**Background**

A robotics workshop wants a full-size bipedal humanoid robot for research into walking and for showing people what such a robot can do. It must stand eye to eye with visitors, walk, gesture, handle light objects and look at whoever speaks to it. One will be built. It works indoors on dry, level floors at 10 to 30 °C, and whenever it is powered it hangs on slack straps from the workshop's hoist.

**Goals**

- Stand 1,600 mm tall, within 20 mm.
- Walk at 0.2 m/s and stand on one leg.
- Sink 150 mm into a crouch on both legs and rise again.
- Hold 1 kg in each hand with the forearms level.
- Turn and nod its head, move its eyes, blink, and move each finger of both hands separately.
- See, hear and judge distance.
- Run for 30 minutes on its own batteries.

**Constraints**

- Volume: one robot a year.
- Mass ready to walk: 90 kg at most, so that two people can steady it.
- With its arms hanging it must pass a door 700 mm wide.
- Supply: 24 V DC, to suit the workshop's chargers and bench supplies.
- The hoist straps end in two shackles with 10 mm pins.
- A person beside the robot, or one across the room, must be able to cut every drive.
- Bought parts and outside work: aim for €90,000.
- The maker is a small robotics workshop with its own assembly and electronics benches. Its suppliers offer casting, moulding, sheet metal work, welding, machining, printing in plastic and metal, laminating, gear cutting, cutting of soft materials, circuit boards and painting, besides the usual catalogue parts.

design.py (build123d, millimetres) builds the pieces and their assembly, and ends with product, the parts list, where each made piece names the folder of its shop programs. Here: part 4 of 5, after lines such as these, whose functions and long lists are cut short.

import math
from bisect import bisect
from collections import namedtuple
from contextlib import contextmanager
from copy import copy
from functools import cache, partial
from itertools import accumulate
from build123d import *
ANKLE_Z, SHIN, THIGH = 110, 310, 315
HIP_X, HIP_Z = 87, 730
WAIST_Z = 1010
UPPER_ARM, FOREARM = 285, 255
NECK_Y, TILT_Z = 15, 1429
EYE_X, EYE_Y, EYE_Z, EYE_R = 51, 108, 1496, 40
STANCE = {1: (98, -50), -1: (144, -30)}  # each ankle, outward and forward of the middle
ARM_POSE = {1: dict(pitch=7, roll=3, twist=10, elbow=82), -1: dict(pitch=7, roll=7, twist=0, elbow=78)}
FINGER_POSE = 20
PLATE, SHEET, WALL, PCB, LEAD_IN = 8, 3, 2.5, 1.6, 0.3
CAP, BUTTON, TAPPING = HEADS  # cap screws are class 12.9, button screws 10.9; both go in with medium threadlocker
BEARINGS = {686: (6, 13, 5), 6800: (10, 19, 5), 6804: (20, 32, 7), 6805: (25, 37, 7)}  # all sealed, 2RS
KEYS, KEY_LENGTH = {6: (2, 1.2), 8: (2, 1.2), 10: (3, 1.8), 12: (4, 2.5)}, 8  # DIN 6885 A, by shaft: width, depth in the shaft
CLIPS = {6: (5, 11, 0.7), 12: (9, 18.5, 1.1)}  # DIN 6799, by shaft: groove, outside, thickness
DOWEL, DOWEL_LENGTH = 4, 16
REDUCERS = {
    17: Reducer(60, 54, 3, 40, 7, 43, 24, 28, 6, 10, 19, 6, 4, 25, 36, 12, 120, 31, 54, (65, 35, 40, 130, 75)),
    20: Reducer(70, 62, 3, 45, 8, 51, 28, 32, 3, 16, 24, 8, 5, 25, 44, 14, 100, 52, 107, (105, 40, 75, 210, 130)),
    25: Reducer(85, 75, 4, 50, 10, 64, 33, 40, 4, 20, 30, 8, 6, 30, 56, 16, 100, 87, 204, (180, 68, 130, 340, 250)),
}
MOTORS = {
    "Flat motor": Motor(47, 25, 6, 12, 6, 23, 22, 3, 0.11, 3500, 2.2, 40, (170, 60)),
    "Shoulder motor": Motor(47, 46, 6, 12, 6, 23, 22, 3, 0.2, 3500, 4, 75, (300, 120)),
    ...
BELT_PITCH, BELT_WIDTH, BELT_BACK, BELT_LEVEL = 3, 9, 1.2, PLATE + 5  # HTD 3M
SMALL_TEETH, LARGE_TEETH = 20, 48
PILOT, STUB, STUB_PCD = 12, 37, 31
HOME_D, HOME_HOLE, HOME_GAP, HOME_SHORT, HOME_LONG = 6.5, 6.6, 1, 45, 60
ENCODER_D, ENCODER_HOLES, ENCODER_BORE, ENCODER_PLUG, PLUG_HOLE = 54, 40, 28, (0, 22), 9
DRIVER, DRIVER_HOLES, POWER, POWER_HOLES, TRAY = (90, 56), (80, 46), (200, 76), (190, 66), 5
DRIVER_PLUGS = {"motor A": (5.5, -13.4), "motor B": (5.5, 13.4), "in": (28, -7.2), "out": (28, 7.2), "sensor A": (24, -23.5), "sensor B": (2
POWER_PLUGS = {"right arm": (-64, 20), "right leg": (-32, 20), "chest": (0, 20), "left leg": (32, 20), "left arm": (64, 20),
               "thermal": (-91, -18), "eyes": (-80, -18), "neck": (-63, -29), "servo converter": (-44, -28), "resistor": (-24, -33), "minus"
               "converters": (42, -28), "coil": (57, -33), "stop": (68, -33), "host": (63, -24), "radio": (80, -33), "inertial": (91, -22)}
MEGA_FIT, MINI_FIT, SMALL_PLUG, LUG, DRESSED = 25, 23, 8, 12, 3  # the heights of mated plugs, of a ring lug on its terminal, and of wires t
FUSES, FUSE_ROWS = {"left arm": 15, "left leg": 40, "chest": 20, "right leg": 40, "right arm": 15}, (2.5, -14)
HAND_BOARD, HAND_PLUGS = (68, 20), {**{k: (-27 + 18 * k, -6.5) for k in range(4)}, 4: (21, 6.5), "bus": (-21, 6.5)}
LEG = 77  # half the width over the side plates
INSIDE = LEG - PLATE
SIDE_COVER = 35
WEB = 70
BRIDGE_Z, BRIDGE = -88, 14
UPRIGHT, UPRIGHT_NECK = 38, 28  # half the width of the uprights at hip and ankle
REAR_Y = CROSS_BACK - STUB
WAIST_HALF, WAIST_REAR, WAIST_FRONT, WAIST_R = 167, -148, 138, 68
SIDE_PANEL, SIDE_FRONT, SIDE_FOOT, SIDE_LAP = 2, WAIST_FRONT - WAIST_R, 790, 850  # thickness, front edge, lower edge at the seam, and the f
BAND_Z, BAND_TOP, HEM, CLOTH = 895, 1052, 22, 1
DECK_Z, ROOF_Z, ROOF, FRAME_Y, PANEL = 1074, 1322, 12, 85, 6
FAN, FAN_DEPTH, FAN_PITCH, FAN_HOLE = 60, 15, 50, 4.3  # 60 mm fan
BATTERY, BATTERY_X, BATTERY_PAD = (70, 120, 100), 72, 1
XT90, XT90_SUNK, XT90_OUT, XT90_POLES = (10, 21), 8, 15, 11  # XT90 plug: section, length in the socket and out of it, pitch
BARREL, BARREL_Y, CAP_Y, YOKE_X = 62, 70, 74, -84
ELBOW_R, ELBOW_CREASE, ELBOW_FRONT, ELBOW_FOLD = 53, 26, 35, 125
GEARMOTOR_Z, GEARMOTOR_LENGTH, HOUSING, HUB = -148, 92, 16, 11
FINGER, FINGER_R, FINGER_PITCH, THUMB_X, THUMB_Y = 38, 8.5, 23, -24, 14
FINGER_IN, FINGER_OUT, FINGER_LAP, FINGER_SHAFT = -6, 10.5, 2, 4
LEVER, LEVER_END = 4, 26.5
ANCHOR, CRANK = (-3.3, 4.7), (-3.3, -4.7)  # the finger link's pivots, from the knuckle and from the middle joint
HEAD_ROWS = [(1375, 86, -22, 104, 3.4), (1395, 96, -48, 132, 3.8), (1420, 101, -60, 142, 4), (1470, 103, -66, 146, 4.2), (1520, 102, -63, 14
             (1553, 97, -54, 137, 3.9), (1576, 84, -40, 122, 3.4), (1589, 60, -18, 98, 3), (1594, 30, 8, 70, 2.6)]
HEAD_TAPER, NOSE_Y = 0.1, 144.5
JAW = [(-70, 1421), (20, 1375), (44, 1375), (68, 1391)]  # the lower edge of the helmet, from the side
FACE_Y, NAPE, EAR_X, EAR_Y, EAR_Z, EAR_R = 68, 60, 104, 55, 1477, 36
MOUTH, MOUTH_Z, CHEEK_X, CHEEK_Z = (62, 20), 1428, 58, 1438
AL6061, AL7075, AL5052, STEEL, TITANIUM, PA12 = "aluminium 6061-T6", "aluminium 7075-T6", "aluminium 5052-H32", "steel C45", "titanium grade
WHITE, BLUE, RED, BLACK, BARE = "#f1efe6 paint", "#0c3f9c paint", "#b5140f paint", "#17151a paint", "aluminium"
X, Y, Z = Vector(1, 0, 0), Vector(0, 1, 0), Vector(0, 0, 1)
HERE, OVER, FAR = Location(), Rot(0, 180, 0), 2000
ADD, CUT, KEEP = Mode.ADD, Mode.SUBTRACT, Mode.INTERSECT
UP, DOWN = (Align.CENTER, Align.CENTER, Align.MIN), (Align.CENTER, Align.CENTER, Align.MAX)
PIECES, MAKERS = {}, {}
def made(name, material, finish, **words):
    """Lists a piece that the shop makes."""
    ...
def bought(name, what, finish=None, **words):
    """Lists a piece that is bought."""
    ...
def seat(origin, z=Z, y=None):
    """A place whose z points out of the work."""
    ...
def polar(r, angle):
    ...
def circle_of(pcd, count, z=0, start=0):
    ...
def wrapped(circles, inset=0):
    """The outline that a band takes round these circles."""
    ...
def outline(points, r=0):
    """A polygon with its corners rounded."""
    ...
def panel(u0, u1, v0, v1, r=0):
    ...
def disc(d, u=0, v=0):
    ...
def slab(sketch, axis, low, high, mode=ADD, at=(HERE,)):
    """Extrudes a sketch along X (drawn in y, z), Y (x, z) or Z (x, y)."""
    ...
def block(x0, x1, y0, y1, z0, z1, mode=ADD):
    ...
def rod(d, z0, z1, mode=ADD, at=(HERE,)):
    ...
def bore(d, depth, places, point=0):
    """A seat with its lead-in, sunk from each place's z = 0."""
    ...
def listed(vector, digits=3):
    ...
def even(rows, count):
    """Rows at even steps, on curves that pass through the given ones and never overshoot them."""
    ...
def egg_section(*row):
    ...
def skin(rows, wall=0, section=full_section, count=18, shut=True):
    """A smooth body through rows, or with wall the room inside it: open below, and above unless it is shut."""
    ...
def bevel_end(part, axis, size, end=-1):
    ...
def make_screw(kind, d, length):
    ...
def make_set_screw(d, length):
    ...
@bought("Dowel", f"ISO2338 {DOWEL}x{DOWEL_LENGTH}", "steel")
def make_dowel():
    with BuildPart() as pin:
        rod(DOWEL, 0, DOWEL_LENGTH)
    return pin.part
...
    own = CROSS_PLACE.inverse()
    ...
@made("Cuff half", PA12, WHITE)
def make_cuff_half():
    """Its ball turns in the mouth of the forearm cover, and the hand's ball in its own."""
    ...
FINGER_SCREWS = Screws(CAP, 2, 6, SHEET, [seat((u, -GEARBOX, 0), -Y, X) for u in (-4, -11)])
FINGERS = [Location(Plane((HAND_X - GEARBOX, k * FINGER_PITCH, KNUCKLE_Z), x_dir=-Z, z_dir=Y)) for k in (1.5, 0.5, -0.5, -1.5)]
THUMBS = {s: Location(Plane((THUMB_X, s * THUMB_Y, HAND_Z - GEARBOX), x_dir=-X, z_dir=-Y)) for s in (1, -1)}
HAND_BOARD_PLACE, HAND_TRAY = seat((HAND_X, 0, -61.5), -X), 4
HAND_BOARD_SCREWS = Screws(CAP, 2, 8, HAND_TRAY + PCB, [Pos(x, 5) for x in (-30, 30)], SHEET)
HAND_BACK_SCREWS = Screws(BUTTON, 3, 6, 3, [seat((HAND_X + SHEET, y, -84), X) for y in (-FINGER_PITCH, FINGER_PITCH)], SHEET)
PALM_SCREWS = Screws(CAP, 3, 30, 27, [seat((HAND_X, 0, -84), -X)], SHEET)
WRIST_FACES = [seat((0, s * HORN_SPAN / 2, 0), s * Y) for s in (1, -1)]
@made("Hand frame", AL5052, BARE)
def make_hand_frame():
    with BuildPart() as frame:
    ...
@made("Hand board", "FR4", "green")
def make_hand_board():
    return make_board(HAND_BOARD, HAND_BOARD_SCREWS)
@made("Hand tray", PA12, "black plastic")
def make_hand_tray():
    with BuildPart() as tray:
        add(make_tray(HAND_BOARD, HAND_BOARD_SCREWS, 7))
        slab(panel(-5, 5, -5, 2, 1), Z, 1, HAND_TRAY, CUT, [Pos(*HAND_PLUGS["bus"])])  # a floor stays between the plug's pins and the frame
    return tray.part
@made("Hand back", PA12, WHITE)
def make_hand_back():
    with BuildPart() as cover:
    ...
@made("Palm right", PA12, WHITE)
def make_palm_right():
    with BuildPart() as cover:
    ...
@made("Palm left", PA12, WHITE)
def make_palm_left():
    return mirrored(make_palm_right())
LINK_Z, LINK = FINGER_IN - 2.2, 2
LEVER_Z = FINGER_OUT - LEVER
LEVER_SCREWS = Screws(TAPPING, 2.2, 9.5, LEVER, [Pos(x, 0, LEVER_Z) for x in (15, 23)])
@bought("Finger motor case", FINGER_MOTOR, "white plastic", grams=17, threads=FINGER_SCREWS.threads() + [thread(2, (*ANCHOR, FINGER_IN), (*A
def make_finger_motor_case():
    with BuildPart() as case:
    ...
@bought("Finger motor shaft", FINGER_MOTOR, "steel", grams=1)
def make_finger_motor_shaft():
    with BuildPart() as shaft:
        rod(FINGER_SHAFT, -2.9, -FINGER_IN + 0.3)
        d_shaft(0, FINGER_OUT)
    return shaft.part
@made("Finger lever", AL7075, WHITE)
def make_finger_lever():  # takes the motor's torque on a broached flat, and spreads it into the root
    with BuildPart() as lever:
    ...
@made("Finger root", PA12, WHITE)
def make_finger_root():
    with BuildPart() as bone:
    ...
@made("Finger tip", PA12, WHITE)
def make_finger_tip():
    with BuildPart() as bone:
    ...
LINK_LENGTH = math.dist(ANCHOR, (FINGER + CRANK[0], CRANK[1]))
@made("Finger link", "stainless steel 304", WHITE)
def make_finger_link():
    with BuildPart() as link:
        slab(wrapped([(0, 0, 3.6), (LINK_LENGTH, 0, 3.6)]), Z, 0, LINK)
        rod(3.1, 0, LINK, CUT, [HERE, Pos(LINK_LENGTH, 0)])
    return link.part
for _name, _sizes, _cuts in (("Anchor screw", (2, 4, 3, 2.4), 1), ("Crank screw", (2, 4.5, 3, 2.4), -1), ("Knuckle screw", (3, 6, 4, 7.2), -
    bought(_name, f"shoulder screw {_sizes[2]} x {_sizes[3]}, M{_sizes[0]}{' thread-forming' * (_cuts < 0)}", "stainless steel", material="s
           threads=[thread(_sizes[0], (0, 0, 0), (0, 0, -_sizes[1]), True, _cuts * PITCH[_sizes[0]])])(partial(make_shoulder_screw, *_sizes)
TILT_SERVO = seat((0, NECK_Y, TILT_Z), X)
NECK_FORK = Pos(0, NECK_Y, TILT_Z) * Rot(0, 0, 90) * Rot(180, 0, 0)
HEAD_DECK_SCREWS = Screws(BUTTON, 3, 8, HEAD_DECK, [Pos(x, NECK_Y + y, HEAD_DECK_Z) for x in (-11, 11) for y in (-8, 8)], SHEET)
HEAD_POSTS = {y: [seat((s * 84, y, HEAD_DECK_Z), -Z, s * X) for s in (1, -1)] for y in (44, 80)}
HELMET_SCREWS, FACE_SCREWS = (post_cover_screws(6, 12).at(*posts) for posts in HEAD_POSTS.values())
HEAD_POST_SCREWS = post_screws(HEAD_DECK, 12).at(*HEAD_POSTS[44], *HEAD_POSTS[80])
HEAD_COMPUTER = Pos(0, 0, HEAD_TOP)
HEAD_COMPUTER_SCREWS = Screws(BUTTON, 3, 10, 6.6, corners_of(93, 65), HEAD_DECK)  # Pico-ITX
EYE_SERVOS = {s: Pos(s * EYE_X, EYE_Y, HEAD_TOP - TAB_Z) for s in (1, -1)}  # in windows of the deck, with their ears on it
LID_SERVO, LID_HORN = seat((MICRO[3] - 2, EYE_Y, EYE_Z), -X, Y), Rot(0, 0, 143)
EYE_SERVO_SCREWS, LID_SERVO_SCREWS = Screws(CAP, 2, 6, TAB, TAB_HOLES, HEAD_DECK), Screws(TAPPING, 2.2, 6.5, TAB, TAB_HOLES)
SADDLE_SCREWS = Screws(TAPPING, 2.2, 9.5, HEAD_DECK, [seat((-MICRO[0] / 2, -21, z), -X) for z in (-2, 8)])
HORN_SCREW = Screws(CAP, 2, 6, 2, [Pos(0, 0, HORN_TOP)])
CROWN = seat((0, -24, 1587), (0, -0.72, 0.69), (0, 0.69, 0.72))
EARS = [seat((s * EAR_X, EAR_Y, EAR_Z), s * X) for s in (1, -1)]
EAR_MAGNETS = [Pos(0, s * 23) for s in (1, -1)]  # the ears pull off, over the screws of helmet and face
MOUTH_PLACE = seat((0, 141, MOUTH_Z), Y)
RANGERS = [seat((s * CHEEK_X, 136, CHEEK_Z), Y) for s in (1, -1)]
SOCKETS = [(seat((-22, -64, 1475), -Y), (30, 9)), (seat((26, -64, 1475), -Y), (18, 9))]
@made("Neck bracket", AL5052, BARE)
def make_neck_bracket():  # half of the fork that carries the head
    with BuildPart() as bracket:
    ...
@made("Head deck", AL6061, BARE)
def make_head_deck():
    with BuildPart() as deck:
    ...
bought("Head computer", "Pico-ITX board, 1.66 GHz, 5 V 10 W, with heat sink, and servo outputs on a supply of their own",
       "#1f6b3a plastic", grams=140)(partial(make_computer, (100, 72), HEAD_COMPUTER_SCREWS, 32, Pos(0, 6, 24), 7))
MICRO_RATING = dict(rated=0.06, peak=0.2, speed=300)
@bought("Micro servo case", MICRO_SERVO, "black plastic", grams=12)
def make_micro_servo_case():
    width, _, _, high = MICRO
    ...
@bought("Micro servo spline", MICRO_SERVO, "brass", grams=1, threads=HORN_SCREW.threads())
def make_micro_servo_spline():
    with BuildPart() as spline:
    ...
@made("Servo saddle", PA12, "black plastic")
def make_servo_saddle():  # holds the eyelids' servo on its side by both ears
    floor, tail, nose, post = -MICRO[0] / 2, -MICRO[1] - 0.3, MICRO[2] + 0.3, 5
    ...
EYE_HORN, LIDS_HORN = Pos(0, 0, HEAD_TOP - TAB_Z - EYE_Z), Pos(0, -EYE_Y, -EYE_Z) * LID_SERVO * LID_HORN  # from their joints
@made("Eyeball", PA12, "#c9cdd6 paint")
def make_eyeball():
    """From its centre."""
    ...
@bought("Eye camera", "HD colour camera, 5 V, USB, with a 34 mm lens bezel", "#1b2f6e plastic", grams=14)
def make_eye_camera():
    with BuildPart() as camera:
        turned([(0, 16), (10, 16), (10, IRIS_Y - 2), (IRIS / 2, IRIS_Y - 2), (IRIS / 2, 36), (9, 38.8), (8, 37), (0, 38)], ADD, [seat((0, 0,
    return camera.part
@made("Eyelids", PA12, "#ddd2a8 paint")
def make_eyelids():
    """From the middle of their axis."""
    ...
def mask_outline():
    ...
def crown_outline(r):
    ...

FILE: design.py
@cache
def head_shell():
    with BuildPart() as room:
        add(skin(HEAD_ROWS, WALL, egg_section))
        HELMET_SCREWS.boss(CUT)
        FACE_SCREWS.boss(CUT)
        slab(panel(-36, 36, -14, 14, 2), Z, -5, 30, CUT, [MOUTH_PLACE])
        rod(30, -4, 30, CUT, RANGERS)
    with BuildPart() as shell:
        add(skin(HEAD_ROWS, 0, egg_section))
        with BuildPart():
            slab(mask_outline(), Y, FACE_Y + 30, FAR)
            add(Pos(0, 3, 0) * skin(HEAD_ROWS, 0, egg_section), mode=KEEP)
        with BuildPart():  # the rims of mouth and cheeks
            slab(panel(-MOUTH[0] / 2 - 6, MOUTH[0] / 2 + 6, -MOUTH[1] / 2 - 6, MOUTH[1] / 2 + 6, 8), Z, -10, 20, ADD, [MOUTH_PLACE])
            slab(wrapped([(0, -2, 15), (0, 2, 15)]), Z, -10, 20, ADD, RANGERS)
            add(Pos(0, 4.2, 0) * skin(HEAD_ROWS, 0, egg_section), mode=KEEP)
        with BuildPart():  # the lip over the nape
            slab(panel(-NAPE, NAPE, JAW[0][1] - 10, JAW[0][1] + 12, 3), Y, -FAR, -30)
            add(Pos(0, -2.5, 0) * skin(HEAD_ROWS, 0, egg_section), mode=KEEP)
        loft([(CROWN * Pos(0, shift, z) * crown_outline(r)).face() for z, shift, r in ((0, 0, 22.5), (-30, -3, 30))])
        slab(crown_outline(21.5), Z, 0, 10, CUT, [CROWN])
        rod(2 * EAR_R, -14, 0, ADD, EARS)
        add(room.part, mode=CUT)
        rod(160, 1300, 1421, CUT, [Pos(0, NECK_Y)])
        HELMET_SCREWS.clear(20)
        FACE_SCREWS.clear(20)
    return shell.part


@made("Helmet", PA12, WHITE)
def make_helmet():
    with BuildPart() as helmet:
        add(portion(head_shell(), -FAR, FACE_Y - 0.2))
        slab(panel(-NAPE - 2, NAPE + 2, 1300, JAW[0][1], 8), Y, -FAR, 0, CUT)
        slab(outline([*JAW, (JAW[-1][0], 1300), (JAW[0][0], 1300)]), X, -FAR, FAR, CUT)
        slab(panel(-31, 31, -15.3, 15.3), Z, -40, 0, CUT, [CROWN])
        rod(12, -12, 0, CUT, EARS)
        slab(disc(4, 0, 1416), X, -FAR, FAR, CUT)  # a hole in each side of the jaw
        rod(2.5, -10, 5, CUT, [SOCKETS[0][0] * Pos(-22, -2)])
        rod(MAGNET_HOLE + 0.1, -MAGNET[1], 0, CUT, [ear * place for ear in EARS for place in EAR_MAGNETS])
        for place, (w, h) in SOCKETS:
            slab(panel(-w / 2 - 0.1, w / 2 + 0.1, -h / 2 - 0.1, h / 2 + 0.1), Z, -8, 8, CUT, [place])
    return helmet.part


@made("Face", PA12, WHITE)
def make_face_shell():
    with BuildPart() as face:
        add(portion(head_shell(), FACE_Y + 0.2, FAR))
        with BuildPart():  # the nose
            for z, half, out in ((1448, 12, 12), (1454, 15.5, 17.5), (1468, 13.5, 15), (1494, 6, 4)):
                with BuildSketch(Pos(0, NOSE_Y, z)):
                    Ellipse(half, out)
            loft()
            block(-FAR, FAR, -FAR, NOSE_Y, -FAR, FAR, CUT)
        block(-FAR, FAR, -FAR, FAR, 1300, JAW[-1][1], CUT)
        for s in (1, -1):
            slab(disc(72, s * EYE_X, EYE_Z), Y, EYE_Y, FAR, CUT)
            with Locations((s * EYE_X, EYE_Y, EYE_Z)):
                Sphere(EYE_R + 4.5, rotation=(0, 0, -90), mode=CUT)
            slab(wrapped([(s * 19, 1545, 2.6), (s * 37, 1549, 2.6)]), Y, EYE_Y, FAR, CUT)  # the brow
        slab(panel(-MOUTH[0] / 2, MOUTH[0] / 2, -MOUTH[1] / 2, MOUTH[1] / 2, 3), Z, -10, 20, CUT, [MOUTH_PLACE])
        slab(panel(-34.2, 34.2, -12.2, 12.2), Z, -10, 0, CUT, [MOUTH_PLACE])
        rod(16.2, -10, 0, CUT, RANGERS)
        for k, half in ((-1.5, 7), (-0.5, 11), (0.5, 11), (1.5, 7)):
            slab(wrapped([(-half, 5 * k, 1.1), (half, 5 * k, 1.1)]), Z, -0.5, 20, CUT, RANGERS)
    return face.part


bought("Mouth display", "character display 16 x 2, 5 V", "#8a9a1e plastic", grams=22)(partial(make_window_unit, (68, 24, 7)))


def make_capsule(d, length):
    with BuildPart() as capsule:
        rod(d, -length, 0)
    return capsule.part


bought("Ultrasonic ranger", "ultrasonic ranger 16 mm, 5 V", BARE, grams=4)(partial(make_capsule, 16, 12))
bought("Microphone", "electret microphone 12 mm", "black plastic", grams=2)(partial(make_capsule, 11.9, 7))
bought("Crown fan", "fan 30 x 7, 5 V 0.5 W", "black plastic", grams=7)(partial(make_fan, 30, 7))


def make_socket(size):
    with BuildPart() as socket:
        Box(*size, 14, align=DOWN)
        block(1 - size[0] / 2, size[0] / 2 - 1, 1 - size[1] / 2, size[1] / 2 - 1, -9, 0, CUT)
        block(2 - size[0] / 2, size[0] / 2 - 2, 0, 1.8, -9, -1)
    return socket.part


bought("USB socket", "panel socket, twin USB A", "#3a342c plastic", grams=9)(partial(make_socket, SOCKETS[0][1]))
bought("Video socket", "panel socket, HDMI", "#55565a plastic", grams=7)(partial(make_socket, SOCKETS[1][1]))


@made("Crown plate", PA12, BLUE)
def make_crown_plate():
    with BuildPart() as plate:
        slab(crown_outline(21), Z, 0, WALL)
        bevel_end(plate, Axis.Z, 1)
        with BuildSketch():
            with Locations((-17, 0), (17, 0)):
                for r, count in ((6, 6), (12, 12)):
                    with PolarLocations(r, count):
                        Circle(2.2)
        extrude(amount=WALL, mode=CUT)
    return plate.part


@made("Ear", PA12, BLUE)
def make_ear():
    with BuildPart() as ear:
        with BuildSketch(Plane.XZ):
            with BuildLine():
                dome = TangentArc((0, 16.5), (24, 13.5), tangent=(1, 0))
                TangentArc(dome @ 1, (EAR_R, 0), tangent=dome % 1)
                Polyline((0, 16.5), (0, 13.5), (17, 12), (28, 8), (31, 0), (EAR_R, 0))
            make_face()
        revolve(axis=Axis.Z)
        rod(2, 0, 20, CUT, circle_of(10, 6))
        rod(10, 0, 10.5, ADD, EAR_MAGNETS)
        rod(MAGNET_HOLE + 0.1, 0, MAGNET[1], CUT, EAR_MAGNETS)
    return ear.part


# ================================================================ putting it together
COPIES, BODIES = {}, {}
JOINTS, JOINS, COUPLES, DRIVES, LOOPS, BENDS, CABLES, TOOLS = [], [], [], [], [], [], [], []
STAGES = [[]]  # the order of assembly, and the groups that are being built aside
HANDS = {1: "right", -1: "left"}
# Ties keep the pull of the joints off the plugs. The thinner leads are laced to the looms, and the lacing is left out
HIP_TIE, ROLL_TIE, WAIST_TIE = tie_at(10, (40, -33, PELVIS_FACE), Z, (-0.4, -1, 0)), tie_at(5, (12, REAR_Y, 108), Y, X), tie_at(5, (4, 52, DECK_Z), -Z, -Y)
THIGH_TIE, SHIN_TIE = tie_at(8, (WALL - LEG, 40, -226), X, (0, 1, -1)), tie_at(8, (-34, 10, BRIDGE_Z - BRIDGE / 2), -X, -Z)
NOTCH_TIE, HEEL_TIE = tie_at(10, (INSIDE, -33, -106), -X, (0, 0.45, -0.9)), tie_at(8, (UPRIGHT, REAR_Y - 2.5, -41), X, -Z)
FOOT_TIE = Tie(8, SHIN_WEB * seat((-12, -WEB / 2, -PLATE / 2), -Y, -X))
BARREL_TIE = tie_at(7, (27, BLOCK_REAR - PLATE, -20), -Y, -Z)
ARM_TIE = Tie(7, SHOULDER * seat((FLANK_X, 28, -36), X, (0, -0.5, -0.85)))

@cache
def shape(piece):
    return MAKERS[piece]()


@cache
def extent(piece):
    return shape(piece).bounding_box(optimal=False)


def copies(piece):
    return [place * shape(piece) for place in COPIES[piece]]


def axes(place):
    plane = Plane(place)
    return plane.origin, plane.x_dir, plane.z_dir


def standard(name, what, maker):
    if name not in PIECES:
        bought(name, what, "zinc steel")(maker)
    return name


def step(names, way=None, travel=None, **words):
    STAGES[-1].append({"put": names, **({"from": listed(way, 5), "travel": round(travel)} if way else {}), **words})


def join(kind, first, *others):
    JOINS.extend([other, first, kind] for other in others)


class Link:
    """A body of the robot. On the left side, what is drawn for the right is placed as its mirror image."""

    def __init__(self, name, frame=HERE, side=1):
        self.name, self.frame, self.side = name, frame, side
        BODIES.setdefault(name, [])

    def facing(self, side):
        return Link(self.name, self.frame, side)

    def local(self, v):
        v = Vector(v)
        return Vector(self.side * v.X, v.Y, v.Z)

    def point(self, p):
        return (self.frame * Pos(self.local(p))).position

    def way(self, v):
        return (self.point(v) - self.frame.position).normalized()

    def locate(self, place, even=X, middle=0):
        """even, middle: the piece's own plane of symmetry."""
        if self.side > 0:
            return self.frame * place
        origin, x, z = map(self.local, axes(place * Pos(even * middle)))
        return self.frame * Location(Plane(origin, x_dir=-x if even is X else x, z_dir=-z if even is Z else z)) * Pos(even * -middle)

    def by(self, *points):
        """Points that a cable passes."""
        return [(self.name, self.point(p), None) for p in points]

    def plug(self, place, straight=0):
        """A cable's end, which leaves along the place's z."""
        origin, _, z = axes(place)
        return [(self.name, self.point(origin + z * run), self.way(z)) for run in sorted({0, straight})]

    def tie(self, holder, tie):
        join("glue", holder, self.put(f"Cable tie {tie.d}", tie.place, travel=8))

    def held(self, tie):
        """Where a cable passes through its tie."""
        return [(self.name, self.point((tie.place * Pos(0, 0, tie_height(tie.d))).position), self.way(Plane(tie.place).y_dir))]

    def hinge(self, name, at, axis, reach=None, pose=0, shift=True, side=None):
        """The next link. Its origin lies on the joint."""
        turn, at = self.local(axis) * self.side, Vector(at)
        frame = self.frame * Pos(self.local(at)) * Location((0, 0, 0), turn, pose) * Pos(self.local(at) * (shift - 1))
        JOINTS.append({"name": name, "type": "hinge", "on": self.name, "moves": name, "at": listed(self.point(at)), "axis": listed(self.way(axis) * self.side, 6),
                       **({"range": [round(end - pose, 1) for end in reach]} if reach else {})})
        return Link(name, frame, side or self.side)

    def add(self, piece, place=HERE, even=X, middle=0):
        piece = piece if piece in PIECES else f"{piece} {HANDS[self.side]}"
        COPIES.setdefault(piece, []).append(self.locate(place, even, middle))
        BODIES[self.name].append(name := f"{piece}-{len(COPIES[piece])}")
        return name

    def put(self, piece, place=HERE, way=None, travel=None, even=X, middle=0, also=(), **words):
        """Adds a copy, which comes from the way given or along its own z."""
        name, way = self.add(piece, place, even, middle), Vector(way) if way is not None else axes(place)[2]
        own = (place.inverse() * Pos(place.position + way)).position
        size = sum(abs(a * b) for a, b in zip(own, extent(name.rpartition("-")[0]).size))
        step([name, *also], self.way(way), travel or size + 10, **words)
        return name

    def steer(self, piece, place, *moves):
        """Adds a copy that comes in by several straight moves, given from its place outward."""
        step([name := self.add(piece, place)], path=[listed(self.point(move) - self.frame.position) for move in moves])
        return name

    def screw(self, screws, travel=None):
        kind = {CAP: "Cap screw M", BUTTON: "Button screw M", TAPPING: "Tapping screw "}[screws.kind]
        size = f"{screws.d}x{screws.length}"
        piece = standard(kind + size, f"{screws.kind} {'M' * (screws.kind != TAPPING)}{size}", partial(make_screw, screws.kind, screws.d, screws.length))
        ways = {}
        for place in screws.places:
            ways.setdefault(tuple(listed(self.way(axes(place)[2]), 5)), []).append(self.add(piece, place * Pos(0, 0, screws.grip)))
        for way, names in ways.items():
            step(names, way, travel or screws.length + 8)
        return [name for names in ways.values() for name in names]

    def dowel(self, holder, dowels):
        join("press", holder, *(self.put("Dowel", place * Pos(0, 0, dowels.grip - DOWEL_LENGTH)) for place in dowels.places))

    def key(self, shaft, place, d, z):
        """Tight in the shaft's keyway, and sliding in the hub's."""
        join("press", shaft, self.put(f"Shaft key {KEYS[d][0]}", place * key_seat(d, z), travel=6))

    def home_switch(self, plate, place, length=HOME_SHORT):
        join("glue", plate, self.put(f"Home switch {length}", place))

    def set_screw(self, place, d, across, length, z):
        piece = standard(f"Set screw M{d}x{length}", f"ISO4026 M{d}x{length}", partial(make_set_screw, d, length))
        self.put(piece, place * grub(across, length, z), travel=24)

    def bearing(self, number, place, housing, inner, inner_place, way):
        """Presses a bearing into a piece of this link by its outer ring, and gives the inner ring's name."""
        ring = inner.add(f"Bearing {number} inner", inner_place)
        join("press", housing, self.put(f"Bearing {number} outer", place, way, also=[ring]))
        return ring

    @contextmanager
    def aside(self, name, way, travel, **words):
        """What is put inside this block is built aside, and then comes as one."""
        STAGES.append([])
        yield
        steps, group = STAGES.pop(), f"{self.name} {name}"
        STAGES[-1].append({"group": group, "steps": steps})
        step([f"@{group}"], self.way(way), travel, **words)


def driven_by(joint, case, shaft, rating):
    DRIVES.append({"joint": joint.name, "by": [case, shaft], **rating})


class Fitting:
    """A drive between the link that carries it and the link that its flexspline is screwed to."""

    def __init__(self, joint, drive, carrier, driven, output):
        self.joint, self.drive, self.carrier, self.driven, self.output = joint, drive, carrier, driven, output
        self.size, self.out = drive.size, axes(drive.place)[2]
        self.rotor = carrier.hinge(f"{joint.name} wave", drive.place.position, self.out, shift=False)
        self.spindle = drive.place * Rot(0, 0, 180 * bool(drive.belt))

    def reducer(self):
        """The stack on the driven link, up to the plate."""
        size, place, own, cup = self.size, self.drive.place, self.output * Pos(0, 0, stack(self.size)), REDUCERS[self.size].cup_length
        self.driven.put(f"Cross roller {size} inner", own, also=[self.carrier.add(f"Cross roller {size} outer", place)])
        self.cup = self.driven.put(f"Flexspline {size}", own)
        self.driven.screw(cup_screws(size).at(self.output))
        self.carrier.put(f"Spacer {size}", place, travel=cup + 10)
        self.carrier.put(f"Circular spline {size}", place)
        if self.drive.belt:
            with self.rotor.aside("shaft", self.out, cup + 20):
                self.shaft = self.rotor.put(f"Input shaft {size}", self.spindle)
                self.wave = self.wave_generator(self.shaft)
                floor, foot = place * Pos(0, 0, RECESS), Pos(0, 0, END_FLOAT - cup - BEARINGS[686][2])
                join("press", self.shaft, self.rotor.put("Bearing 6800 inner", floor, travel=30, also=[self.carrier.add("Bearing 6800 outer", floor)]))
                join("press", self.shaft, self.rotor.put("Bearing 686 inner", place * foot, -self.out, also=[self.driven.add("Bearing 686 outer", own * foot)]))

    def wave_generator(self, shaft):
        (bore, _, low), across = wave_hub(self.size), (self.spindle * Pos(0, -1, 0)).position - self.spindle.position
        self.rotor.key(shaft, self.spindle, bore, wave_key(self.size))
        wave = self.rotor.put(f"Wave generator {self.size}", self.spindle, -self.out, 40)
        join("snap", shaft, self.rotor.put(f"E-clip {CLIPS[bore][0]}", self.spindle * Pos(0, 0, low - CLIPS[bore][2]), across))
        return wave

    def motor(self):
        """What goes on the plate before the plate goes on."""
        drive, self.rotors, self.motor_shafts = self.drive, [], []
        for k, place in enumerate(drive.motors):
            rotor = self.carrier.hinge(f"{self.joint.name} motor{' 2' * k}", place.position, self.out, shift=False) if drive.belt else self.rotor
            shaft = rotor.add(f"{drive.motor} rotor", place)
            case = self.carrier.put(f"{drive.motor} case", place, -axes(place)[2], 40, also=[shaft])
            self.carrier.screw(motor_screws(drive.motor).at(place))
            self.rotors.append(rotor)
            self.motor_shafts.append(shaft)
            if k == 0:  # the hip's second motor shares its bridge and its rating
                driven_by(self.joint, case, shaft, drive.rating)
        if not drive.belt:
            self.wave = self.wave_generator(shaft)

    def pulley(self, rotor, shaft, place, teeth, bore, across):
        rotor.key(shaft, place, bore, PULLEY_KEY)
        pulley = rotor.put(f"Pulley {teeth}T bore {bore}", place * Pos(0, 0, BELT_LEVEL))
        rotor.set_screw(place, 3, across / 2, PULLEY_GRUBS[bore], PULLEY_KEY)
        return pulley

    def close(self):
        """Screws the plate to the stack, and fits pulleys and belt."""
        drive, level = self.drive, Pos(0, 0, BELT_LEVEL)
        self.carrier.screw(ring_screws(self.size).at(drive.place))
        same = Vector(next(j for j in JOINTS if j["name"] == self.joint.name)["axis"]).dot(self.carrier.way(self.out) * self.carrier.side)
        COUPLES.append({"follows": self.rotor.name, "drive": self.joint.name, "ratio": REDUCERS[self.size].ratio * round(same) * (1 if self.carrier.name == self.joint.name else -1),
                        "between": [self.wave, self.cup], "unit": True})
        if not drive.belt:
            return
        large, bore = self.pulley(self.rotor, self.shaft, self.spindle, LARGE_TEETH, 10, PULLEY_SEAT), MOTORS[drive.motor].shaft
        smalls = [self.pulley(*spindle, SMALL_TEETH, bore, bore) for spindle in zip(self.rotors, self.motor_shafts, drive.motors)]
        belt = self.carrier.add(f"Belt {drive.belt}", drive.place * level)
        step([belt], in_place="wound")  # hooked round the small pulley and, with the motor slid in, pushed on to the large one
        COUPLES.extend({"follows": rotor.name, "drive": self.rotor.name, "between": [small, large], "belt": belt} for rotor, small in zip(self.rotors, smalls))


def fit_stub(link, place):
    stub = link.put("Stub shaft", place)
    link.screw(STUB_SCREWS.at(place))
    join("glue", stub, link.put("Encoder magnet", place * Pos(0, 0, STUB + BEARINGS[6804][2] - MAGNET_SEAT[1])))


def fit_idler(link, plate, place, other, stub_place, cap=None, screws=BOARD_SCREWS):
    """The bearing and the encoder on an idle plate; the stub slides in the bearing."""
    link.bearing(6804, place, plate, other, stub_place * Pos(0, 0, STUB), -axes(place)[2])
    join("glue", plate, link.put("Cable bush", place * Pos(*ENCODER_PLUG), -axes(place)[2]))
    link.put("Encoder board", place * Pos(0, 0, PLATE))
    if cap:
        link.put(cap, place * Pos(0, 0, PLATE))
    link.screw(screws.at(place))


def fit_board(link, place, kind="Driver", screws=DRIVER_SCREWS):
    link.put(f"{kind} tray", place)
    link.put(f"{kind} board", place * Pos(0, 0, screws.grip - PCB), even=Y)
    link.screw(screws.at(place))

def fit_unit(link, piece, place, screws):
    link.put(piece, place)
    link.screw(screws.at(place))


def fit_cap(link, name, holder, piece, place, magnets, **words):
    """A cover that pairs of magnets hold."""
    way, fixed = axes(magnets[0])[2], [link.put("Cap magnet", magnet * Pos(0, 0, -MAGNET[1])) for magnet in magnets]
    with link.aside(name, way, 20):
        cap = link.put(piece, place, way, **words)
        for mate, magnet in zip(fixed, magnets):
            join("glue", holder, mate)
            join("glue", cap, own := link.put("Cap magnet", magnet, -way))
            join("magnet", mate, own)


def fit_posts(link, places, screws):
    for place in places:
        link.put("Cover post", place)
    link.screw(screws)


def fit_servo(case_link, horn_link, place, horn_place, way, kind="Servo"):
    horns = horn_link.add(f"{kind} horns", horn_place)
    driven_by(horn_link, case_link.put(f"{kind} case", place, way, also=[horns]), horns, SERVO_RATINGS[kind])


def leg_pose(side):
    """Hip roll, hip pitch and knee that put the ankle where it stands."""
    out, forward, down = STANCE[side][0] - HIP_X, STANCE[side][1], HIP_Z - ANKLE_Z
    span = math.hypot(out, forward, down)
    angle = lambda a, b, c: math.degrees(math.acos((a * a + b * b - c * c) / (2 * a * b)))
    return math.degrees(math.atan2(out, down)), math.degrees(math.asin(forward / span)) + angle(THIGH, span, SHIN), 180 - angle(THIGH, SHIN, span)


def build_foot(cross, foot):
    roll = Fitting(foot, ANKLE_ROLL, foot, cross, ANKLE_ROLL.output)
    cross.put("Ankle cross", even=Z)
    roll.reducer()
    with foot.aside("front plate", Y, 110):
        foot.dowel(foot.put("Ankle front plate"), BASE_FRONT_DOWELS)
        roll.motor()
    roll.close()
    fit_stub(cross, ROLL_STUB)
    with foot.aside("rear plate", -Y, 30):
        foot.dowel(plate := foot.put("Ankle rear plate"), BASE_REAR_DOWELS)
        fit_idler(foot, plate, ROLL_IDLE, cross, ROLL_STUB)
        foot.tie(plate, HEEL_TIE)
    with foot.aside("base", -Z, 40):
        foot.put("Force sensor", SENSOR_PLACE)
        foot.put("Ankle base")
        foot.screw(SENSOR_TOP_SCREWS)
    foot.screw(BASE_FRONT_SCREWS)
    foot.screw(BASE_REAR_SCREWS)
    with foot.aside("carrier", -Z, 40):
        foot.put("Sensor carrier")
        for place in BUFFER_PLACES:
            foot.put("Rubber buffer", place, -Z)
        foot.screw(BUFFER_TOP_SCREWS.at(*BUFFER_PLACES))
    foot.screw(SENSOR_FOOT_SCREWS)
    with foot.aside("sole plate", -Z, 50):
        plate = foot.put("Sole plate")
        fit_posts(foot, TOE_POSTS, TOE_POST_SCREWS)
    foot.screw(BUFFER_FOOT_SCREWS.at(*BUFFER_PLACES))
    foot.put("Foot cover", travel=200)
    foot.screw(TOE_SCREWS)
    foot.screw(FOOT_COVER_SCREWS)
    join("glue", plate, foot.put("Sole", way=-Z))
    foot.put("Heel block", way=-Y)
    foot.screw(HEEL_SCREWS)
    foot.put("Ankle hood")
    foot.screw(HOOD_FRONT_SCREWS)
    foot.screw(HOOD_REAR_SCREWS)


def build_hip(yoke, cross, yaw, pitch):
    roll = Fitting(cross, HIP_ROLL, yoke, cross, HIP_ROLL.output)
    cross.put("Hip cross", even=Z)
    roll.reducer()
    with yoke.aside("front plate", Y, 130):
        yoke.dowel(yoke.put("Hip front plate"), YOKE_FRONT_DOWELS)
        roll.motor()
    roll.close()
    fit_stub(cross, ROLL_STUB)
    with yoke.aside("rear plate", -Y, 30):
        yoke.dowel(plate := yoke.put("Hip rear plate"), YOKE_REAR_DOWELS)
        fit_idler(yoke, plate, ROLL_IDLE, cross, ROLL_STUB)
        yoke.tie(plate, ROLL_TIE)
    yoke.put("Hip yoke")
    yoke.screw(YOKE_FRONT_SCREWS)
    yoke.screw(YOKE_REAR_SCREWS)
    yoke.put("Hip front cap", way=Y)
    yoke.screw(HIP_FRONT_SCREWS)
    yoke.put("Hip rear cap", way=-Y)
    yoke.screw(HIP_REAR_SCREWS)
    yaw.reducer()
    pitch.reducer()
    fit_stub(cross, PITCH_STUB)


def build_leg(torso, pelvis, side):
    hand, (roll, pitch, bend) = HANDS[side], leg_pose(side)
    # The legs stand 20 apart: toward the ends of yaw and roll, the controller moves the other leg aside.
    yoke = pelvis.hinge(f"{hand} hip yaw", (HIP_X, 0, HIP_Z), -Z, (-15, 30))
    hip = yoke.hinge(f"{hand} hip roll", (0, 0, 0), -Y, (-20, 30), roll)
    thigh = hip.hinge(f"{hand} hip pitch", (0, 0, 0), X, (-30, 80), pitch)
    shin = thigh.hinge(f"{hand} knee", (0, 0, -THIGH), -X, (0, 120), bend)
    cross = shin.hinge(f"{hand} ankle pitch", (0, 0, -SHIN), X, (-20, 45), bend - pitch)
    foot = cross.hinge(f"{hand} ankle roll", (0, 0, 0), -Y, (-ANKLE_ROCK, ANKLE_ROCK), -roll)
    yaw, hip_pitch = Fitting(yoke, HIP_YAW, pelvis, yoke, YAW_OUTPUT), Fitting(thigh, HIP_PITCH, thigh, hip, pitch_output(25))
    knee, ankle = Fitting(shin, KNEE, thigh, shin, pitch_output(25)), Fitting(cross, ANKLE_PITCH, shin, cross, pitch_output(20))
    with yoke.aside("leg", -Z, 130):
        build_foot(cross, foot)
        ankle.reducer()
        fit_stub(cross, PITCH_STUB)
        with shin.aside("frame", -X, 200):
            shin.tie(bridge := shin.put("Shin bridge"), SHIN_TIE)
            shin.dowel(bridge, BRIDGE_DOWELS)
            shin.put("Knee post", even=Y, travel=20)
            shin.screw(KNEE_POST_SCREWS)
            shin.put("Knee cover")
            shin.screw(KNEE_COVER_SCREWS)
            knee.reducer()
            fit_stub(shin, PITCH_STUB)
            with shin.aside("web", -Y, 60):
                shin.tie(web := shin.put("Leg web", SHIN_WEB, even=Y), FOOT_TIE)
                shin.dowel(web, WEB_DOWELS.at(SHIN_WEB))
                fit_board(shin, SHIN_DRIVER)
            with shin.aside("inner plate", -X, 30):
                fit_idler(shin, shin.put("Shin inner plate"), ANKLE_IDLE, cross, PITCH_STUB, "Ankle cap", CAP_SCREWS)
            for screws in (BRIDGE_SCREWS, WEB_SCREWS.at(SHIN_WEB)):
                shin.screw(screws.on_side(-1))
        with shin.aside("outer plate", X, 140):
            shin.put("Shin outer plate")
            ankle.motor()
            fit_posts(shin, SHIN_POSTS, post_screws(PLATE).at(*SHIN_POSTS))
        for screws in (BRIDGE_SCREWS, WEB_SCREWS.at(SHIN_WEB)):
            shin.screw(screws.on_side(1))
        ankle.close()
        with thigh.aside("frame", -X, 200):
            thigh.tie(plate := thigh.put("Thigh inner plate"), THIGH_TIE)
            fit_idler(thigh, plate, KNEE_IDLE, shin, PITCH_STUB, "Knee cap", CAP_SCREWS)
            fit_idler(thigh, plate, HIP_IDLE, hip, PITCH_STUB, "Hip encoder cap", LOW_CAP_SCREWS)
            with thigh.aside("web", X, 20):
                thigh.dowel(thigh.put("Leg web", THIGH_WEB, even=Y), WEB_DOWELS.at(THIGH_WEB))
                fit_board(thigh, THIGH_DRIVER)
            with thigh.aside("brace", X, 20):
                thigh.dowel(thigh.put("Leg web", THIGH_BRACE), WEB_DOWELS.at(THIGH_BRACE))
            thigh.screw(WEB_SCREWS.at(*THIGH_WEBS).on_side(-1))
            with thigh.aside("hip", X, 180):
                build_hip(yoke, hip, yaw, hip_pitch)
        with thigh.aside("outer plate", X, 140):
            thigh.tie(thigh.put("Thigh outer plate"), NOTCH_TIE)
            hip_pitch.motor()
            knee.motor()
            fit_posts(thigh, THIGH_POSTS, post_screws(PLATE).at(*THIGH_POSTS))
        thigh.screw(WEB_SCREWS.at(*THIGH_WEBS).on_side(1))
        hip_pitch.close()
        knee.close()
        for link, cover, way, screws in ((thigh, "Thigh front cover", Y, THIGH_FRONT_SCREWS), (thigh, "Thigh rear cover", -Y, THIGH_REAR_SCREWS),
                                         (shin, "Shin front cover", Y, SHIN_FRONT_SCREWS), (shin, "Shin rear cover", -Y, SHIN_REAR_SCREWS)):
            last = link.put(cover, SLANT_SKIN.inverse() if link is thigh else HERE, way, 110)
            link.screw(screws)
        join("glue", last, shin.put("Vent plug", SHIN_VENT))
        for link, cover, posts in ((thigh, "Thigh side cover", THIGH_POSTS), (shin, "Shin side cover", SHIN_POSTS)):
            link.put(cover, SLANT_SIDE.inverse() if link is thigh else HERE, X, SIDE_COVER + 10)
            link.screw(post_cover_screws().at(*posts))
    wire_leg(torso, pelvis, yoke, thigh, shin, foot)
    return yaw


def finger_pose(root):
    """Where a finger's link and tip stand when its root has turned so far."""
    joint = Vector(*polar(FINGER, root))
    span, crank = Vector(ANCHOR) - joint, Vector(CRANK).length
    swing = math.atan2(span.Y, span.X) + math.acos((span.length ** 2 + crank ** 2 - LINK_LENGTH ** 2) / (2 * span.length * crank))
    pin = joint + Vector(*polar(crank, math.degrees(swing)))
    return (math.degrees(swing - math.atan2(CRANK[1], CRANK[0])) - root) % 360, math.degrees(math.atan2(pin.Y - ANCHOR[1], pin.X - ANCHOR[0]))


def build_finger(hand, name, place):
    base, (curl, slant) = Link(hand.name, hand.locate(place)), finger_pose(FINGER_POSE)
    root = base.hinge(name, (0, 0, 0), Z, (0, 70), FINGER_POSE)
    tip = root.hinge(f"{name} tip", (FINGER, 0, 0), Z, pose=curl)
    link = base.hinge(f"{name} link", (*ANCHOR, LINK_Z), Z, pose=slant)
    LOOPS.append({"between": [link.name, tip.name], "at": listed(tip.point((*CRANK, LINK_Z))), "axis": listed(tip.way(Z), 6)})
    with base.aside(name, X, 60):
        shaft = root.add("Finger motor shaft")
        driven_by(root, base.put("Finger motor case", also=[shaft]), shaft, dict(rated=0.25, peak=0.6, speed=90))
        root.put("Finger lever")
        root.set_screw(HERE, 2.5, FINGER_SHAFT / 2 - FLAT, 6, LEVER_Z + LEVER / 2)
        root.put("Finger root", way=X)
        root.screw(LEVER_SCREWS)
        last = tip.put("Finger tip", way=-Z)
        tip.put("Knuckle screw", Pos(0, 0, FINGER_LAP))
        link.put("Finger link", way=-Z)
        base.put("Anchor screw", seat((*ANCHOR, FINGER_IN), -Z))
        tip.put("Crank screw", seat((*CRANK, FINGER_IN), -Z))
    base.screw(FINGER_SCREWS)
    return last


def build_hand(hand, side):
    name = HANDS[side]
    with hand.aside("hand", -Z, 60):
        frame = hand.put("Hand frame")
        fit_board(hand, HAND_BOARD_PLACE, "Hand", HAND_BOARD_SCREWS)
        build_finger(hand, f"{name} thumb", THUMBS[side])
        for finger, place in zip(("index", "middle", "ring", "little")[::side], FINGERS):
            build_finger(hand, f"{name} {finger} finger", place)
    hand.screw(HORN_SCREWS.at(*WRIST_FACES))
    hand.put("Hand back", way=X)
    hand.screw(HAND_BACK_SCREWS)
    hand.steer(f"Palm {name}", Rot(0, 0, 90 - 90 * side), (-35, 0, 0), (-20, 0, -25), (-70, 0, 0))
    hand.screw(PALM_SCREWS, 90)
    TOOLS.append({"on": frame, "at": listed(hand.point((-30, 0, -95))), "payload_kg": 1})


def build_forearm(forearm, side):
    name = HANDS[side]
    hub = forearm.hinge(f"{name} forearm twist", (0, 0, GEARMOTOR_Z), Z * side, (-90, 90), shift=False)
    hub = Link(hub.name, hub.frame * Rot(0, 0, 90 - 90 * side))
    cuff = hub.hinge(f"{name} wrist tilt", WRIST_TILT.position, X, (-25, 25), shift=False)
    hand = cuff.hinge(f"{name} wrist", WRIST_BEND.position, Y, (-45, 45))
    with forearm.aside("forearm", -Z, 160):
        housing, shaft, foot = forearm.put("Twist housing"), hub.add("Gearmotor shaft"), Pos(0, 0, GEARMOTOR_Z - HOUSING)
        driven_by(hub, forearm.put("Gearmotor case", travel=40, also=[shaft]), shaft, dict(rated=10, peak=15, speed=170))  # the hub's set screw limits the peak
        forearm.screw(GEARMOTOR_SCREWS)
        ring = forearm.bearing(6805, foot, housing, hub, foot, -Z)
        join("glue", hub.put("Twist hub", way=-Z), ring)  # with retaining compound
        hub.set_screw(HERE, 6, GEARMOTOR_SHAFT / 2 - FLAT, 10, HUB_GRUB_Z)
        forearm.home_switch(housing, FOREARM_HOME)
        hub.put("Wrist bracket", way=-Z)
        hub.screw(HUB_SCREWS.at(HUB_FACE))
        fit_servo(hub, cuff, WRIST_TILT, WRIST_TILT, -Z, "Wrist servo")
        hub.screw(WRIST_SCREWS.at(WRIST_TILT))
        cuff.put("Wrist cross", CROSS_PLACE, -Z)
        cuff.screw(HORN_SCREWS.at(*(CROSS_PLACE * face for face in WRIST_FACES)))
        fit_servo(cuff, hand, WRIST_BEND, Pos(0, 0, FOREARM) * WRIST_BEND, -Z, "Wrist servo")
        cuff.screw(WRIST_SCREWS.at(WRIST_BEND))
        build_hand(hand, side)
        for turn in (HERE, Rot(0, 0, 180)):
            cuff.put("Cuff half", turn, (turn * Pos(Y)).position)
            cuff.screw(CUFF_SCREWS.at(turn), 30)
        forearm.put("Forearm cover", travel=150)
        forearm.screw(SLEEVE_SCREWS)
    forearm.screw(HOUSING_SCREWS, 30)
    return hub, cuff, hand


def build_arm(torso, side):
    name, pose = HANDS[side], ARM_POSE[side]
    yoke = torso.hinge(f"{name} shoulder pitch", SHOULDER.position, axes(TILTED)[1], (-50, 170), pose["pitch"])
    barrel = yoke.hinge(f"{name} shoulder roll", (0, 0, 0), -Y, (-6, 135), pose["roll"])
    upper = barrel.hinge(f"{name} arm twist", (0, 0, TWIST_Z), Z, (-90, 90), pose["twist"], shift=False, side=1)
    forearm = upper.hinge(f"{name} elbow", (0, 0, -UPPER_ARM), X, (0, ELBOW_FOLD), pose["elbow"])
    pitch, roll = Fitting(yoke, SHOULDER_PITCH, torso, yoke, TILTED * PITCH_OUTPUT), Fitting(barrel, SHOULDER_ROLL, barrel, yoke, SHOULDER_ROLL.output)
    twist, elbow = Fitting(upper, ARM_TWIST, upper, barrel, ARM_TWIST.output), Fitting(forearm, ELBOW, upper, forearm, ELBOW_OUTPUT)
    with torso.aside(f"{name} arm", axes(TILTED)[1], 120):
        barrel.dowel(barrel.put("Arm block"), BLOCK_DOWELS)
        twist.reducer()
        with upper.aside("twist plate", -Z, 40):
            upper.home_switch(upper.put("Twist plate"), TWIST_HOME)
            twist.motor()
        twist.close()
        with upper.aside("elbow", -Z, 60):
            forearm.put("Forearm bar")
            elbow.reducer()
            with upper.aside("elbow plate", -X, 40):
                upper.home_switch(upper.put("Elbow plate"), ELBOW_HOME)
                elbow.motor()
                for place in ARM_DRIVERS:
                    fit_board(upper, place)
            elbow.close()
        upper.screw(ELBOW_PLATE_SCREWS)
        for s, cover in ((1, "Upper arm front cover"), (-1, "Upper arm rear cover")):
            upper.put(cover, way=s * Y)
            upper.screw(ARM_COVER_SCREWS[s])
        upper.screw(CROOK_SCREWS)
        upper.screw(ELBOW_SEAM_SCREWS, 40)
        with barrel.aside("roll", Y, 60):
            front = yoke.put("Shoulder drive plate", even=Y, middle=CAP_Y + PLATE / 2)
            roll.reducer()
            with barrel.aside("roll plate", -Y, 40):
                barrel.put("Roll drive plate")
                roll.motor()
            roll.close()
        barrel.screw(BLOCK_SCREWS.on_side(1, Y))
        with barrel.aside("idle plate", -Y, 40):
            fit_idler(barrel, plate := barrel.put("Roll idle plate"), SHOULDER_IDLE, yoke, SHOULDER_STUB)
            barrel.tie(plate, BARREL_TIE)
        barrel.screw(BLOCK_SCREWS.on_side(-1, Y))
        with yoke.aside("stub plate", -Y, 60):
            rear = yoke.put("Shoulder stub plate", even=Y, middle=-CAP_Y - PLATE / 2)
            fit_stub(yoke, SHOULDER_STUB)
        for piece, way, turn in (("Barrel inner cover", -X, Rot(0, 0, 180)), ("Barrel outer cover", X, HERE)):
            cover = barrel.put(piece, way=way, travel=110, even=Y)
            barrel.screw(BARREL_SCREWS.at(turn))
        join("glue", cover, barrel.put("Shoulder band", way=Vector(1, 0, 2.4), even=Y))
        with yoke.aside("yoke", -axes(TILTED)[1], 40):
            plate = yoke.put("Shoulder yoke", TILTED, even=Y)
            pitch.reducer()
        yoke.dowel(plate, YOKE_DOWELS.at(TILTED))
        yoke.screw(YOKE_SCREWS.at(TILTED))
        for plate, way in ((front, 1), (rear, -1)):
            fit_cap(yoke, "front cap" if way > 0 else "rear cap", plate, "Shoulder cap A" if way == side else "Shoulder cap B", HERE, CAP_MAGNETS[way], even=Y)
        hub, cuff, hand = build_forearm(forearm, side)
        with torso.aside(f"{name} flank", -axes(TILTED)[1], 40):
            torso.home_switch(plate := torso.put("Flank plate", SHOULDER, even=Y), SHOULDER * FLANK_HOMES[0])
            pitch.motor()
            torso.tie(plate, ARM_TIE)
        pitch.close()
    torso.screw(FLANK_SCREWS.at(SHOULDER))
    wire_arm(torso, yoke, barrel, upper, forearm, hub, cuff, hand, side)


def fit_micro_servo(head, joint, place, horn, screws):
    spline = joint.add("Micro servo spline", horn)
    driven_by(joint, head.put("Micro servo case", place, also=[spline]), spline, MICRO_RATING)
    head.screw(screws.at(place))


def build_head(neck):
    head = neck.hinge("neck tilt", TILT_SERVO.position, X, (-18, 30), shift=False)  # looking down, the chin reaches the chest at 19 degrees
    neck.put("Servo bracket", TILT_SERVO, Z, 60)
    neck.screw(HORN_SCREWS.at(TILT_SERVO * BRACKET_FOOT))
    fit_servo(neck, head, TILT_SERVO, TILT_SERVO, Z)
    neck.screw(SERVO_SCREWS.at(TILT_SERVO))
    return head


def dress_head(head, bellows):
    eyes = {}
    with head.aside("deck", Z, 100):
        head.put("Head deck")
        for turn in (0, 180):
            head.put("Neck bracket", NECK_FORK * Rot(0, 0, turn), -Z, 20)
        head.screw(HEAD_DECK_SCREWS)
        fit_posts(head, HEAD_POSTS[44] + HEAD_POSTS[80], HEAD_POST_SCREWS)
        head.put("Head computer", HEAD_COMPUTER)
        head.screw(HEAD_COMPUTER_SCREWS.at(HEAD_COMPUTER))
        for s, place in EYE_SERVOS.items():
            eye = eyes[s] = head.hinge(f"{HANDS[s]} eye", (s * EYE_X, EYE_Y, EYE_Z), Z, (-15, 15))
            fit_micro_servo(head, eye, place, EYE_HORN, EYE_SERVO_SCREWS)
            ball = eye.put("Eyeball")
            eye.screw(HORN_SCREW.at(EYE_HORN))
            join("glue", ball, eye.put("Eye camera", way=Y))
        lids = head.hinge("eyelids", (0, EYE_Y, EYE_Z), -X, (-10, 45))
        with head.aside("lids", Z, 70):
            head.put("Servo saddle", LID_SERVO)
            fit_micro_servo(head, lids, LID_SERVO, LIDS_HORN, LID_SERVO_SCREWS)
            lids.put("Eyelids", way=-X, travel=6)
            lids.screw(HORN_SCREW.at(LIDS_HORN))
        head.screw(SADDLE_SCREWS.at(LID_SERVO))
    head.screw(HORN_SCREWS.at(*(TILT_SERVO * face for face in BOTH_FACES)), 100)
    with head.aside("helmet", -Y, 150):
        helmet = head.put("Helmet")
        for piece, (place, _) in zip(("USB socket", "Video socket"), SOCKETS):
            join("glue", helmet, head.put(piece, place))
        for place in EARS:
            join("glue", helmet, head.put("Microphone", place))
        with head.aside("crown", axes(CROWN)[2], 30):
            crown = head.put("Crown plate", CROWN)
            join("glue", crown, *(head.put("Crown fan", CROWN * Pos(x, 0), -axes(CROWN)[2]) for x in (-15.5, 15.5)))
        join("glue", helmet, crown)
    head.screw(HELMET_SCREWS)
    BENDS.append([bellows, helmet])
    with head.aside("face", Y, 110):
        face = head.put("Face")
        join("glue", face, head.put("Mouth display", MOUTH_PLACE, -Y), *(head.put("Ultrasonic ranger", place, -Y) for place in RANGERS))
    head.screw(FACE_SCREWS)
    for side, place in zip(HANDS, EARS):
        fit_cap(head, f"{HANDS[side]} ear", helmet, "Ear", place, [place * magnet for magnet in EAR_MAGNETS])
    return eyes

def build_robot():
    pelvis = Link("pelvis")
    waist = pelvis.hinge("waist yaw", (0, 0, WAIST_Z), Z, (-45, 45))
    torso = Link(waist.hinge("waist pitch", (0, 0, 0), -X, (-10, 30)).name)  # drawn from the floor
    yaw, pitch = Fitting(waist, WAIST_YAW, pelvis, waist, WAIST_OUTPUT), Fitting(torso, WAIST_PITCH, torso, waist, pitch_output(25))
    plate = pelvis.put("Pelvis plate")
    yaw.motor()
    with waist.aside("post", Z, 60):
        waist.put("Waist post")
        yaw.reducer()
    yaw.close()
    pelvis.put("Belt guard", way=-Z)
    pelvis.screw(GUARD_SCREWS)
    pelvis.home_switch(plate, WAIST_HOME, HOME_LONG)
    for side in (1, -1):
        STAGES.append([])
        hip = build_leg(torso.facing(side), pelvis.facing(side), side)
        leg = STAGES.pop()
        hip.motor()
        STAGES[-1].extend(leg)
        hip.close()
        fit_unit(pelvis.facing(side), "Yaw belt cover", HIP_YAW.place, belt_cover_screws(HIP_YAW))
        pelvis.facing(side).home_switch(plate, HIP_HOME, HOME_LONG)
        fit_board(pelvis.facing(side), PELVIS_DRIVER)
        pelvis.facing(side).tie(plate, HIP_TIE)
    rim = [plate, *(pelvis.put("Shell stay", place, Y) for place in STAYS), *pelvis.screw(STAY_SCREWS.at(*STAYS))]
    rim.append(shell := pelvis.steer("Pelvis front shell", HERE, (0, 5, 0), (0, 0, 12), (0, 260, 0)))
    pelvis.screw(STAY_SHELL_SCREWS.at(*STAYS))
    rim += [pelvis.put("Pelvis rear shell", way=-Y), *pelvis.screw(PELVIS_SHELL_SCREWS)]
    for side, hand in HANDS.items():
        join("glue", shell, flap := pelvis.facing(side).put("Pelvis side panel", Pos(WAIST_HALF - SIDE_PANEL / 2, 0, 0), X))
        BENDS.extend([flap, name] for name in BODIES[f"{hand} hip pitch"] if name.startswith(("Thigh outer", "Thigh side", "Thigh front", "Thigh rear")))
        rim.append(flap)

    pitch.reducer()
    fit_stub(waist, PITCH_STUB)
    with torso.aside("drive plate", X, 130):
        torso.dowel(torso.put("Waist drive plate"), DECK_DOWELS.on_side(1))
        pitch.motor()
    pitch.close()
    fit_unit(torso, "Waist belt cover", WAIST_PITCH.place, belt_cover_screws(WAIST_PITCH))
    with torso.aside("idle plate", -X, 30):
        torso.dowel(idle := torso.put("Waist idle plate"), DECK_DOWELS.on_side(-1))
        fit_idler(torso, idle, WAIST_IDLE, waist, PITCH_STUB)
    with torso.aside("deck", Z, 40):
        torso.tie(torso.put("Torso deck"), WAIST_TIE)
        fit_unit(torso, "Converter 12V", SERVO_CONVERTER, UNDER_DECK_SCREWS)
        fit_unit(torso, "Brake resistor", RESISTOR, UNDER_DECK_SCREWS)
    torso.screw(DECK_SCREWS)
    fit_unit(torso, "Contactor", CONTACTOR, CONTACTOR_SCREWS)
    fit_unit(torso, "Inertial sensor", IMU, IMU_SCREWS)
    for place in BATTERY_STOPS:
        torso.put("Battery stop", place)
    torso.screw(STOP_SCREWS.at(*BATTERY_STOPS))
    for side, place, socket in zip(HANDS, BATTERIES, BATTERY_PLUGS):
        with torso.aside(f"{HANDS[side]} battery", side * X, 130):
            join("glue", pack := torso.put("Battery", place * Pos(0, 0, BATTERY_PAD)), torso.put("Battery pad", place, -Z))
            torso.put("Battery strap", place)
        torso.screw(STRAP_SCREWS.at(place))
        join("press", pack, torso.put("Battery plug", socket, travel=40))
    torso.put("Charge socket", CHARGE_PLACE, travel=25)
    torso.put("Panel nut M16", CHARGE_PLACE * Pos(0, 0, -PLATE) * Rot(180, 0, 0), travel=15)
    with torso.aside("front plate", Y, 60):
        torso.put("Torso front plate")
        for place in CHEST_DRIVERS:
            fit_board(torso, place)
        fit_board(torso, POWER_PLACE, "Power", POWER_SCREWS)
        for piece, place in zip(("Converter 12V", "Converter 5V"), CONVERTERS):
            fit_unit(torso, piece, place, CONVERTER_SCREWS)
    with torso.aside("rear plate", -Y, 60):
        torso.put("Torso rear plate")
        for place in COMPUTERS:
            fit_unit(torso, "Main board", place, COMPUTER_SCREWS)
            torso.put("Board fan", place * COOLER * Pos(0, 0, FAN_DEPTH))
            torso.screw(COOLER_SCREWS.at(place))
    torso.screw(FRAME_DECK_SCREWS)
    neck = torso.hinge("neck pan", PAN_SERVO.position, Z, (-60, 60), shift=False)
    with torso.aside("roof", Z, 50):
        torso.put("Torso roof")
        fit_servo(torso, neck, PAN_SERVO, PAN_SERVO, Z)
        torso.screw(PAN_SCREWS)
        fit_unit(torso, "Main fuse", FUSE, FUSE_SCREWS)
        fit_unit(torso, "Charge fuse", CHARGE_FUSE, ROOF_UNIT_SCREWS)
        fit_unit(torso, "Radio stop", RADIO, ROOF_UNIT_SCREWS)
        for place in EYEBOLTS:
            torso.put("Lifting eye", place)
    torso.screw(FRAME_ROOF_SCREWS)
    for side in (1, -1):
        build_arm(torso.facing(side), side)

    head = build_head(neck)
    collar = torso.put("Collar", travel=140)
    torso.screw(COLLAR_SCREWS)
    join("glue", collar, bellows := torso.put("Neck bellows", travel=110))
    eyes = dress_head(head, bellows)
    with torso.aside("chest", Y, 130):
        torso.put("Chest shell")
        with torso.aside("bezel", Y, 50):
            bezel = torso.put("Chest bezel")
            join("glue", bezel, torso.put("Chest display", DISPLAY_PLACE, -Y, 40), torso.put("Depth camera", DEPTH_PLACE, -Y, 40))
        torso.screw(BEZEL_SCREWS)
    torso.screw(CHEST_SCREWS)
    torso.screw(CHEST_TOP_SCREWS, 50)
    torso.put("Flank shell", way=-Y, travel=140)
    torso.screw(FLANK_SHELL_SCREWS)
    torso.screw(FLANK_TOP_SCREWS)
    with torso.aside("back", -Y, 90):
        torso.put("Back shell")
        with torso.aside("grille", -Y, 30):
            torso.put("Grille", GRILLE_PLACE)
            for place in FANS:
                torso.put("Back fan", GRILLE_PLACE * place, Y)
            torso.screw(screws := FAN_SCREWS.at(*(GRILLE_PLACE * place for place in FANS)))
            for place in screws.places:
                torso.put("Nut M4", place * Pos(0, 0, -FAN_DEPTH) * OVER)
        torso.screw(GRILLE_SCREWS.at(GRILLE_PLACE))
        for piece, fit in PANEL_FITS.items():
            for place in fit.places:
                torso.put(piece, place, travel=45)
                torso.put(f"Panel nut {fit.size}", place * Pos(0, 0, -fit.grip) * Rot(180, 0, 0), travel=24)
    torso.screw(BACK_SCREWS)
    torso.screw(BACK_TOP_SCREWS)
    band, *hems = (torso.add(piece, Pos(0, 0, z)) for piece, z in (("Waist band", BAND_Z), ("Band hem", BAND_Z), ("Band hem", BAND_TOP - HEM)))
    for cloth in (band, *hems):
        step([cloth], in_place="wound")
    join("sew", band, *hems, tape := torso.put("Band tape", way=-Y))  # the tape is sewn to one end and hooks to the other
    torso.screw(BAND_SCREWS)
    BENDS.extend([cloth, other] for cloth in (band, hems[0], tape) for other in rim)  # the band hangs from the chest, and the pelvis pushes it aside
    wire_trunk(pelvis, torso, neck, head)
    wire_head(head, eyes)


LOOM, FOOT_LOOM, ARM_LOOM, STRAP_LEAD = (10, "white plastic"), (8, "white plastic"), (7, "white plastic"), (6, "white plastic")
PLUS, MINUS, SUPPLY, CHARGE = (6, "red rubber"), (6, "black rubber"), (5, "red rubber"), (4, "red rubber")  # 10 mm2, 10 mm2, 2 x 2.5 mm2, 2.5 mm2
MOTOR_LEAD, SMALL_LEAD, SIGNAL, WIRE = (5, "white plastic"), (4, "grey plastic"), (3, "grey plastic"), (1.6, "black plastic")
TAILS = (6, "black plastic")  # the single wires between a plug's contacts and the sleeve


def cable(kind, start, *rest):
    """A cable from one plug to another. Where no direction is given, it follows the arc through its neighbours."""
    stops = [*start, *(stop for stops in rest[:-1] for stop in stops), *((body, point, -way) for body, point, way in reversed(rest[-1]))]
    through = []
    for k, (body, point, way) in enumerate(stops):
        if way is None:
            before, after = point - stops[k - 1][1], stops[k + 1][1] - point
            way = (before * after.length ** 2 + after * before.length ** 2).normalized()
        through.append([body, listed(point, 1), listed(way)])
    CABLES.append({"d": kind[0], "finish": kind[1], "through": through})


def plugged(link, foot, high, lean):
    """A cable rises straight through its mated plug. lean: where room is low, its single wires rise alone and are dressed over on top of the plug, and their sleeve starts there."""
    if not lean:
        return link.plug(foot, high)
    cable(TAILS, link.plug(foot), outlet(link, foot, (0, 0, high + DRESSED), -Z))
    return outlet(link, foot, (0, 0, high + DRESSED), lean)


def driver(link, place, socket, lean=None):
    return plugged(link, place * Pos(*DRIVER_PLUGS[socket], TRAY + PCB), SMALL_PLUG if "sensor" in socket else MINI_FIT if "motor" in socket else MEGA_FIT, lean)


def power(torso, socket, lean=None):
    high = MEGA_FIT if socket in FUSES or "converter" in socket else MINI_FIT if socket in ("neck", "resistor") else SMALL_PLUG
    return plugged(torso, POWER_PLACE * Pos(*POWER_PLUGS[socket], TRAY + PCB), high, lean)


def lug(torso, terminal, way=-Y):
    """A heavy lead ends in a ring lug on top of its terminal on the power board, and leaves downward."""
    return outlet(torso, POWER_PLACE, (*POWER_PLUGS[terminal], TRAY + PCB + LUG + DRESSED), way)


def battery(torso, pack, pole):
    """pole: 1 is plus, -1 is minus."""
    return torso.plug(BATTERY_PLUGS[pack] * Pos(0, pole * XT90_POLES / 2, -XT90_SUNK), XT90_SUNK + XT90_OUT)


def motor(link, drive, angle, k=0):
    m = MOTORS[drive.motor]
    return link.plug(drive.motors[k] * Rot(0, 0, angle) * seat((0, 16, -m.length - m.encoder / 2), Y))


def encoder(link, place):
    return link.plug(place * seat((*ENCODER_PLUG, PLATE), -Z), PLATE)


def outlet(link, place, point, way):
    return link.plug(place * seat(point, way))


def home(link, place, length=HOME_SHORT):
    return link.plug(place * Pos(0, 0, length))


def hand_socket(hand, socket):
    return hand.plug(HAND_BOARD_PLACE * Pos(*HAND_PLUGS[socket], HAND_TRAY + PCB), 4)
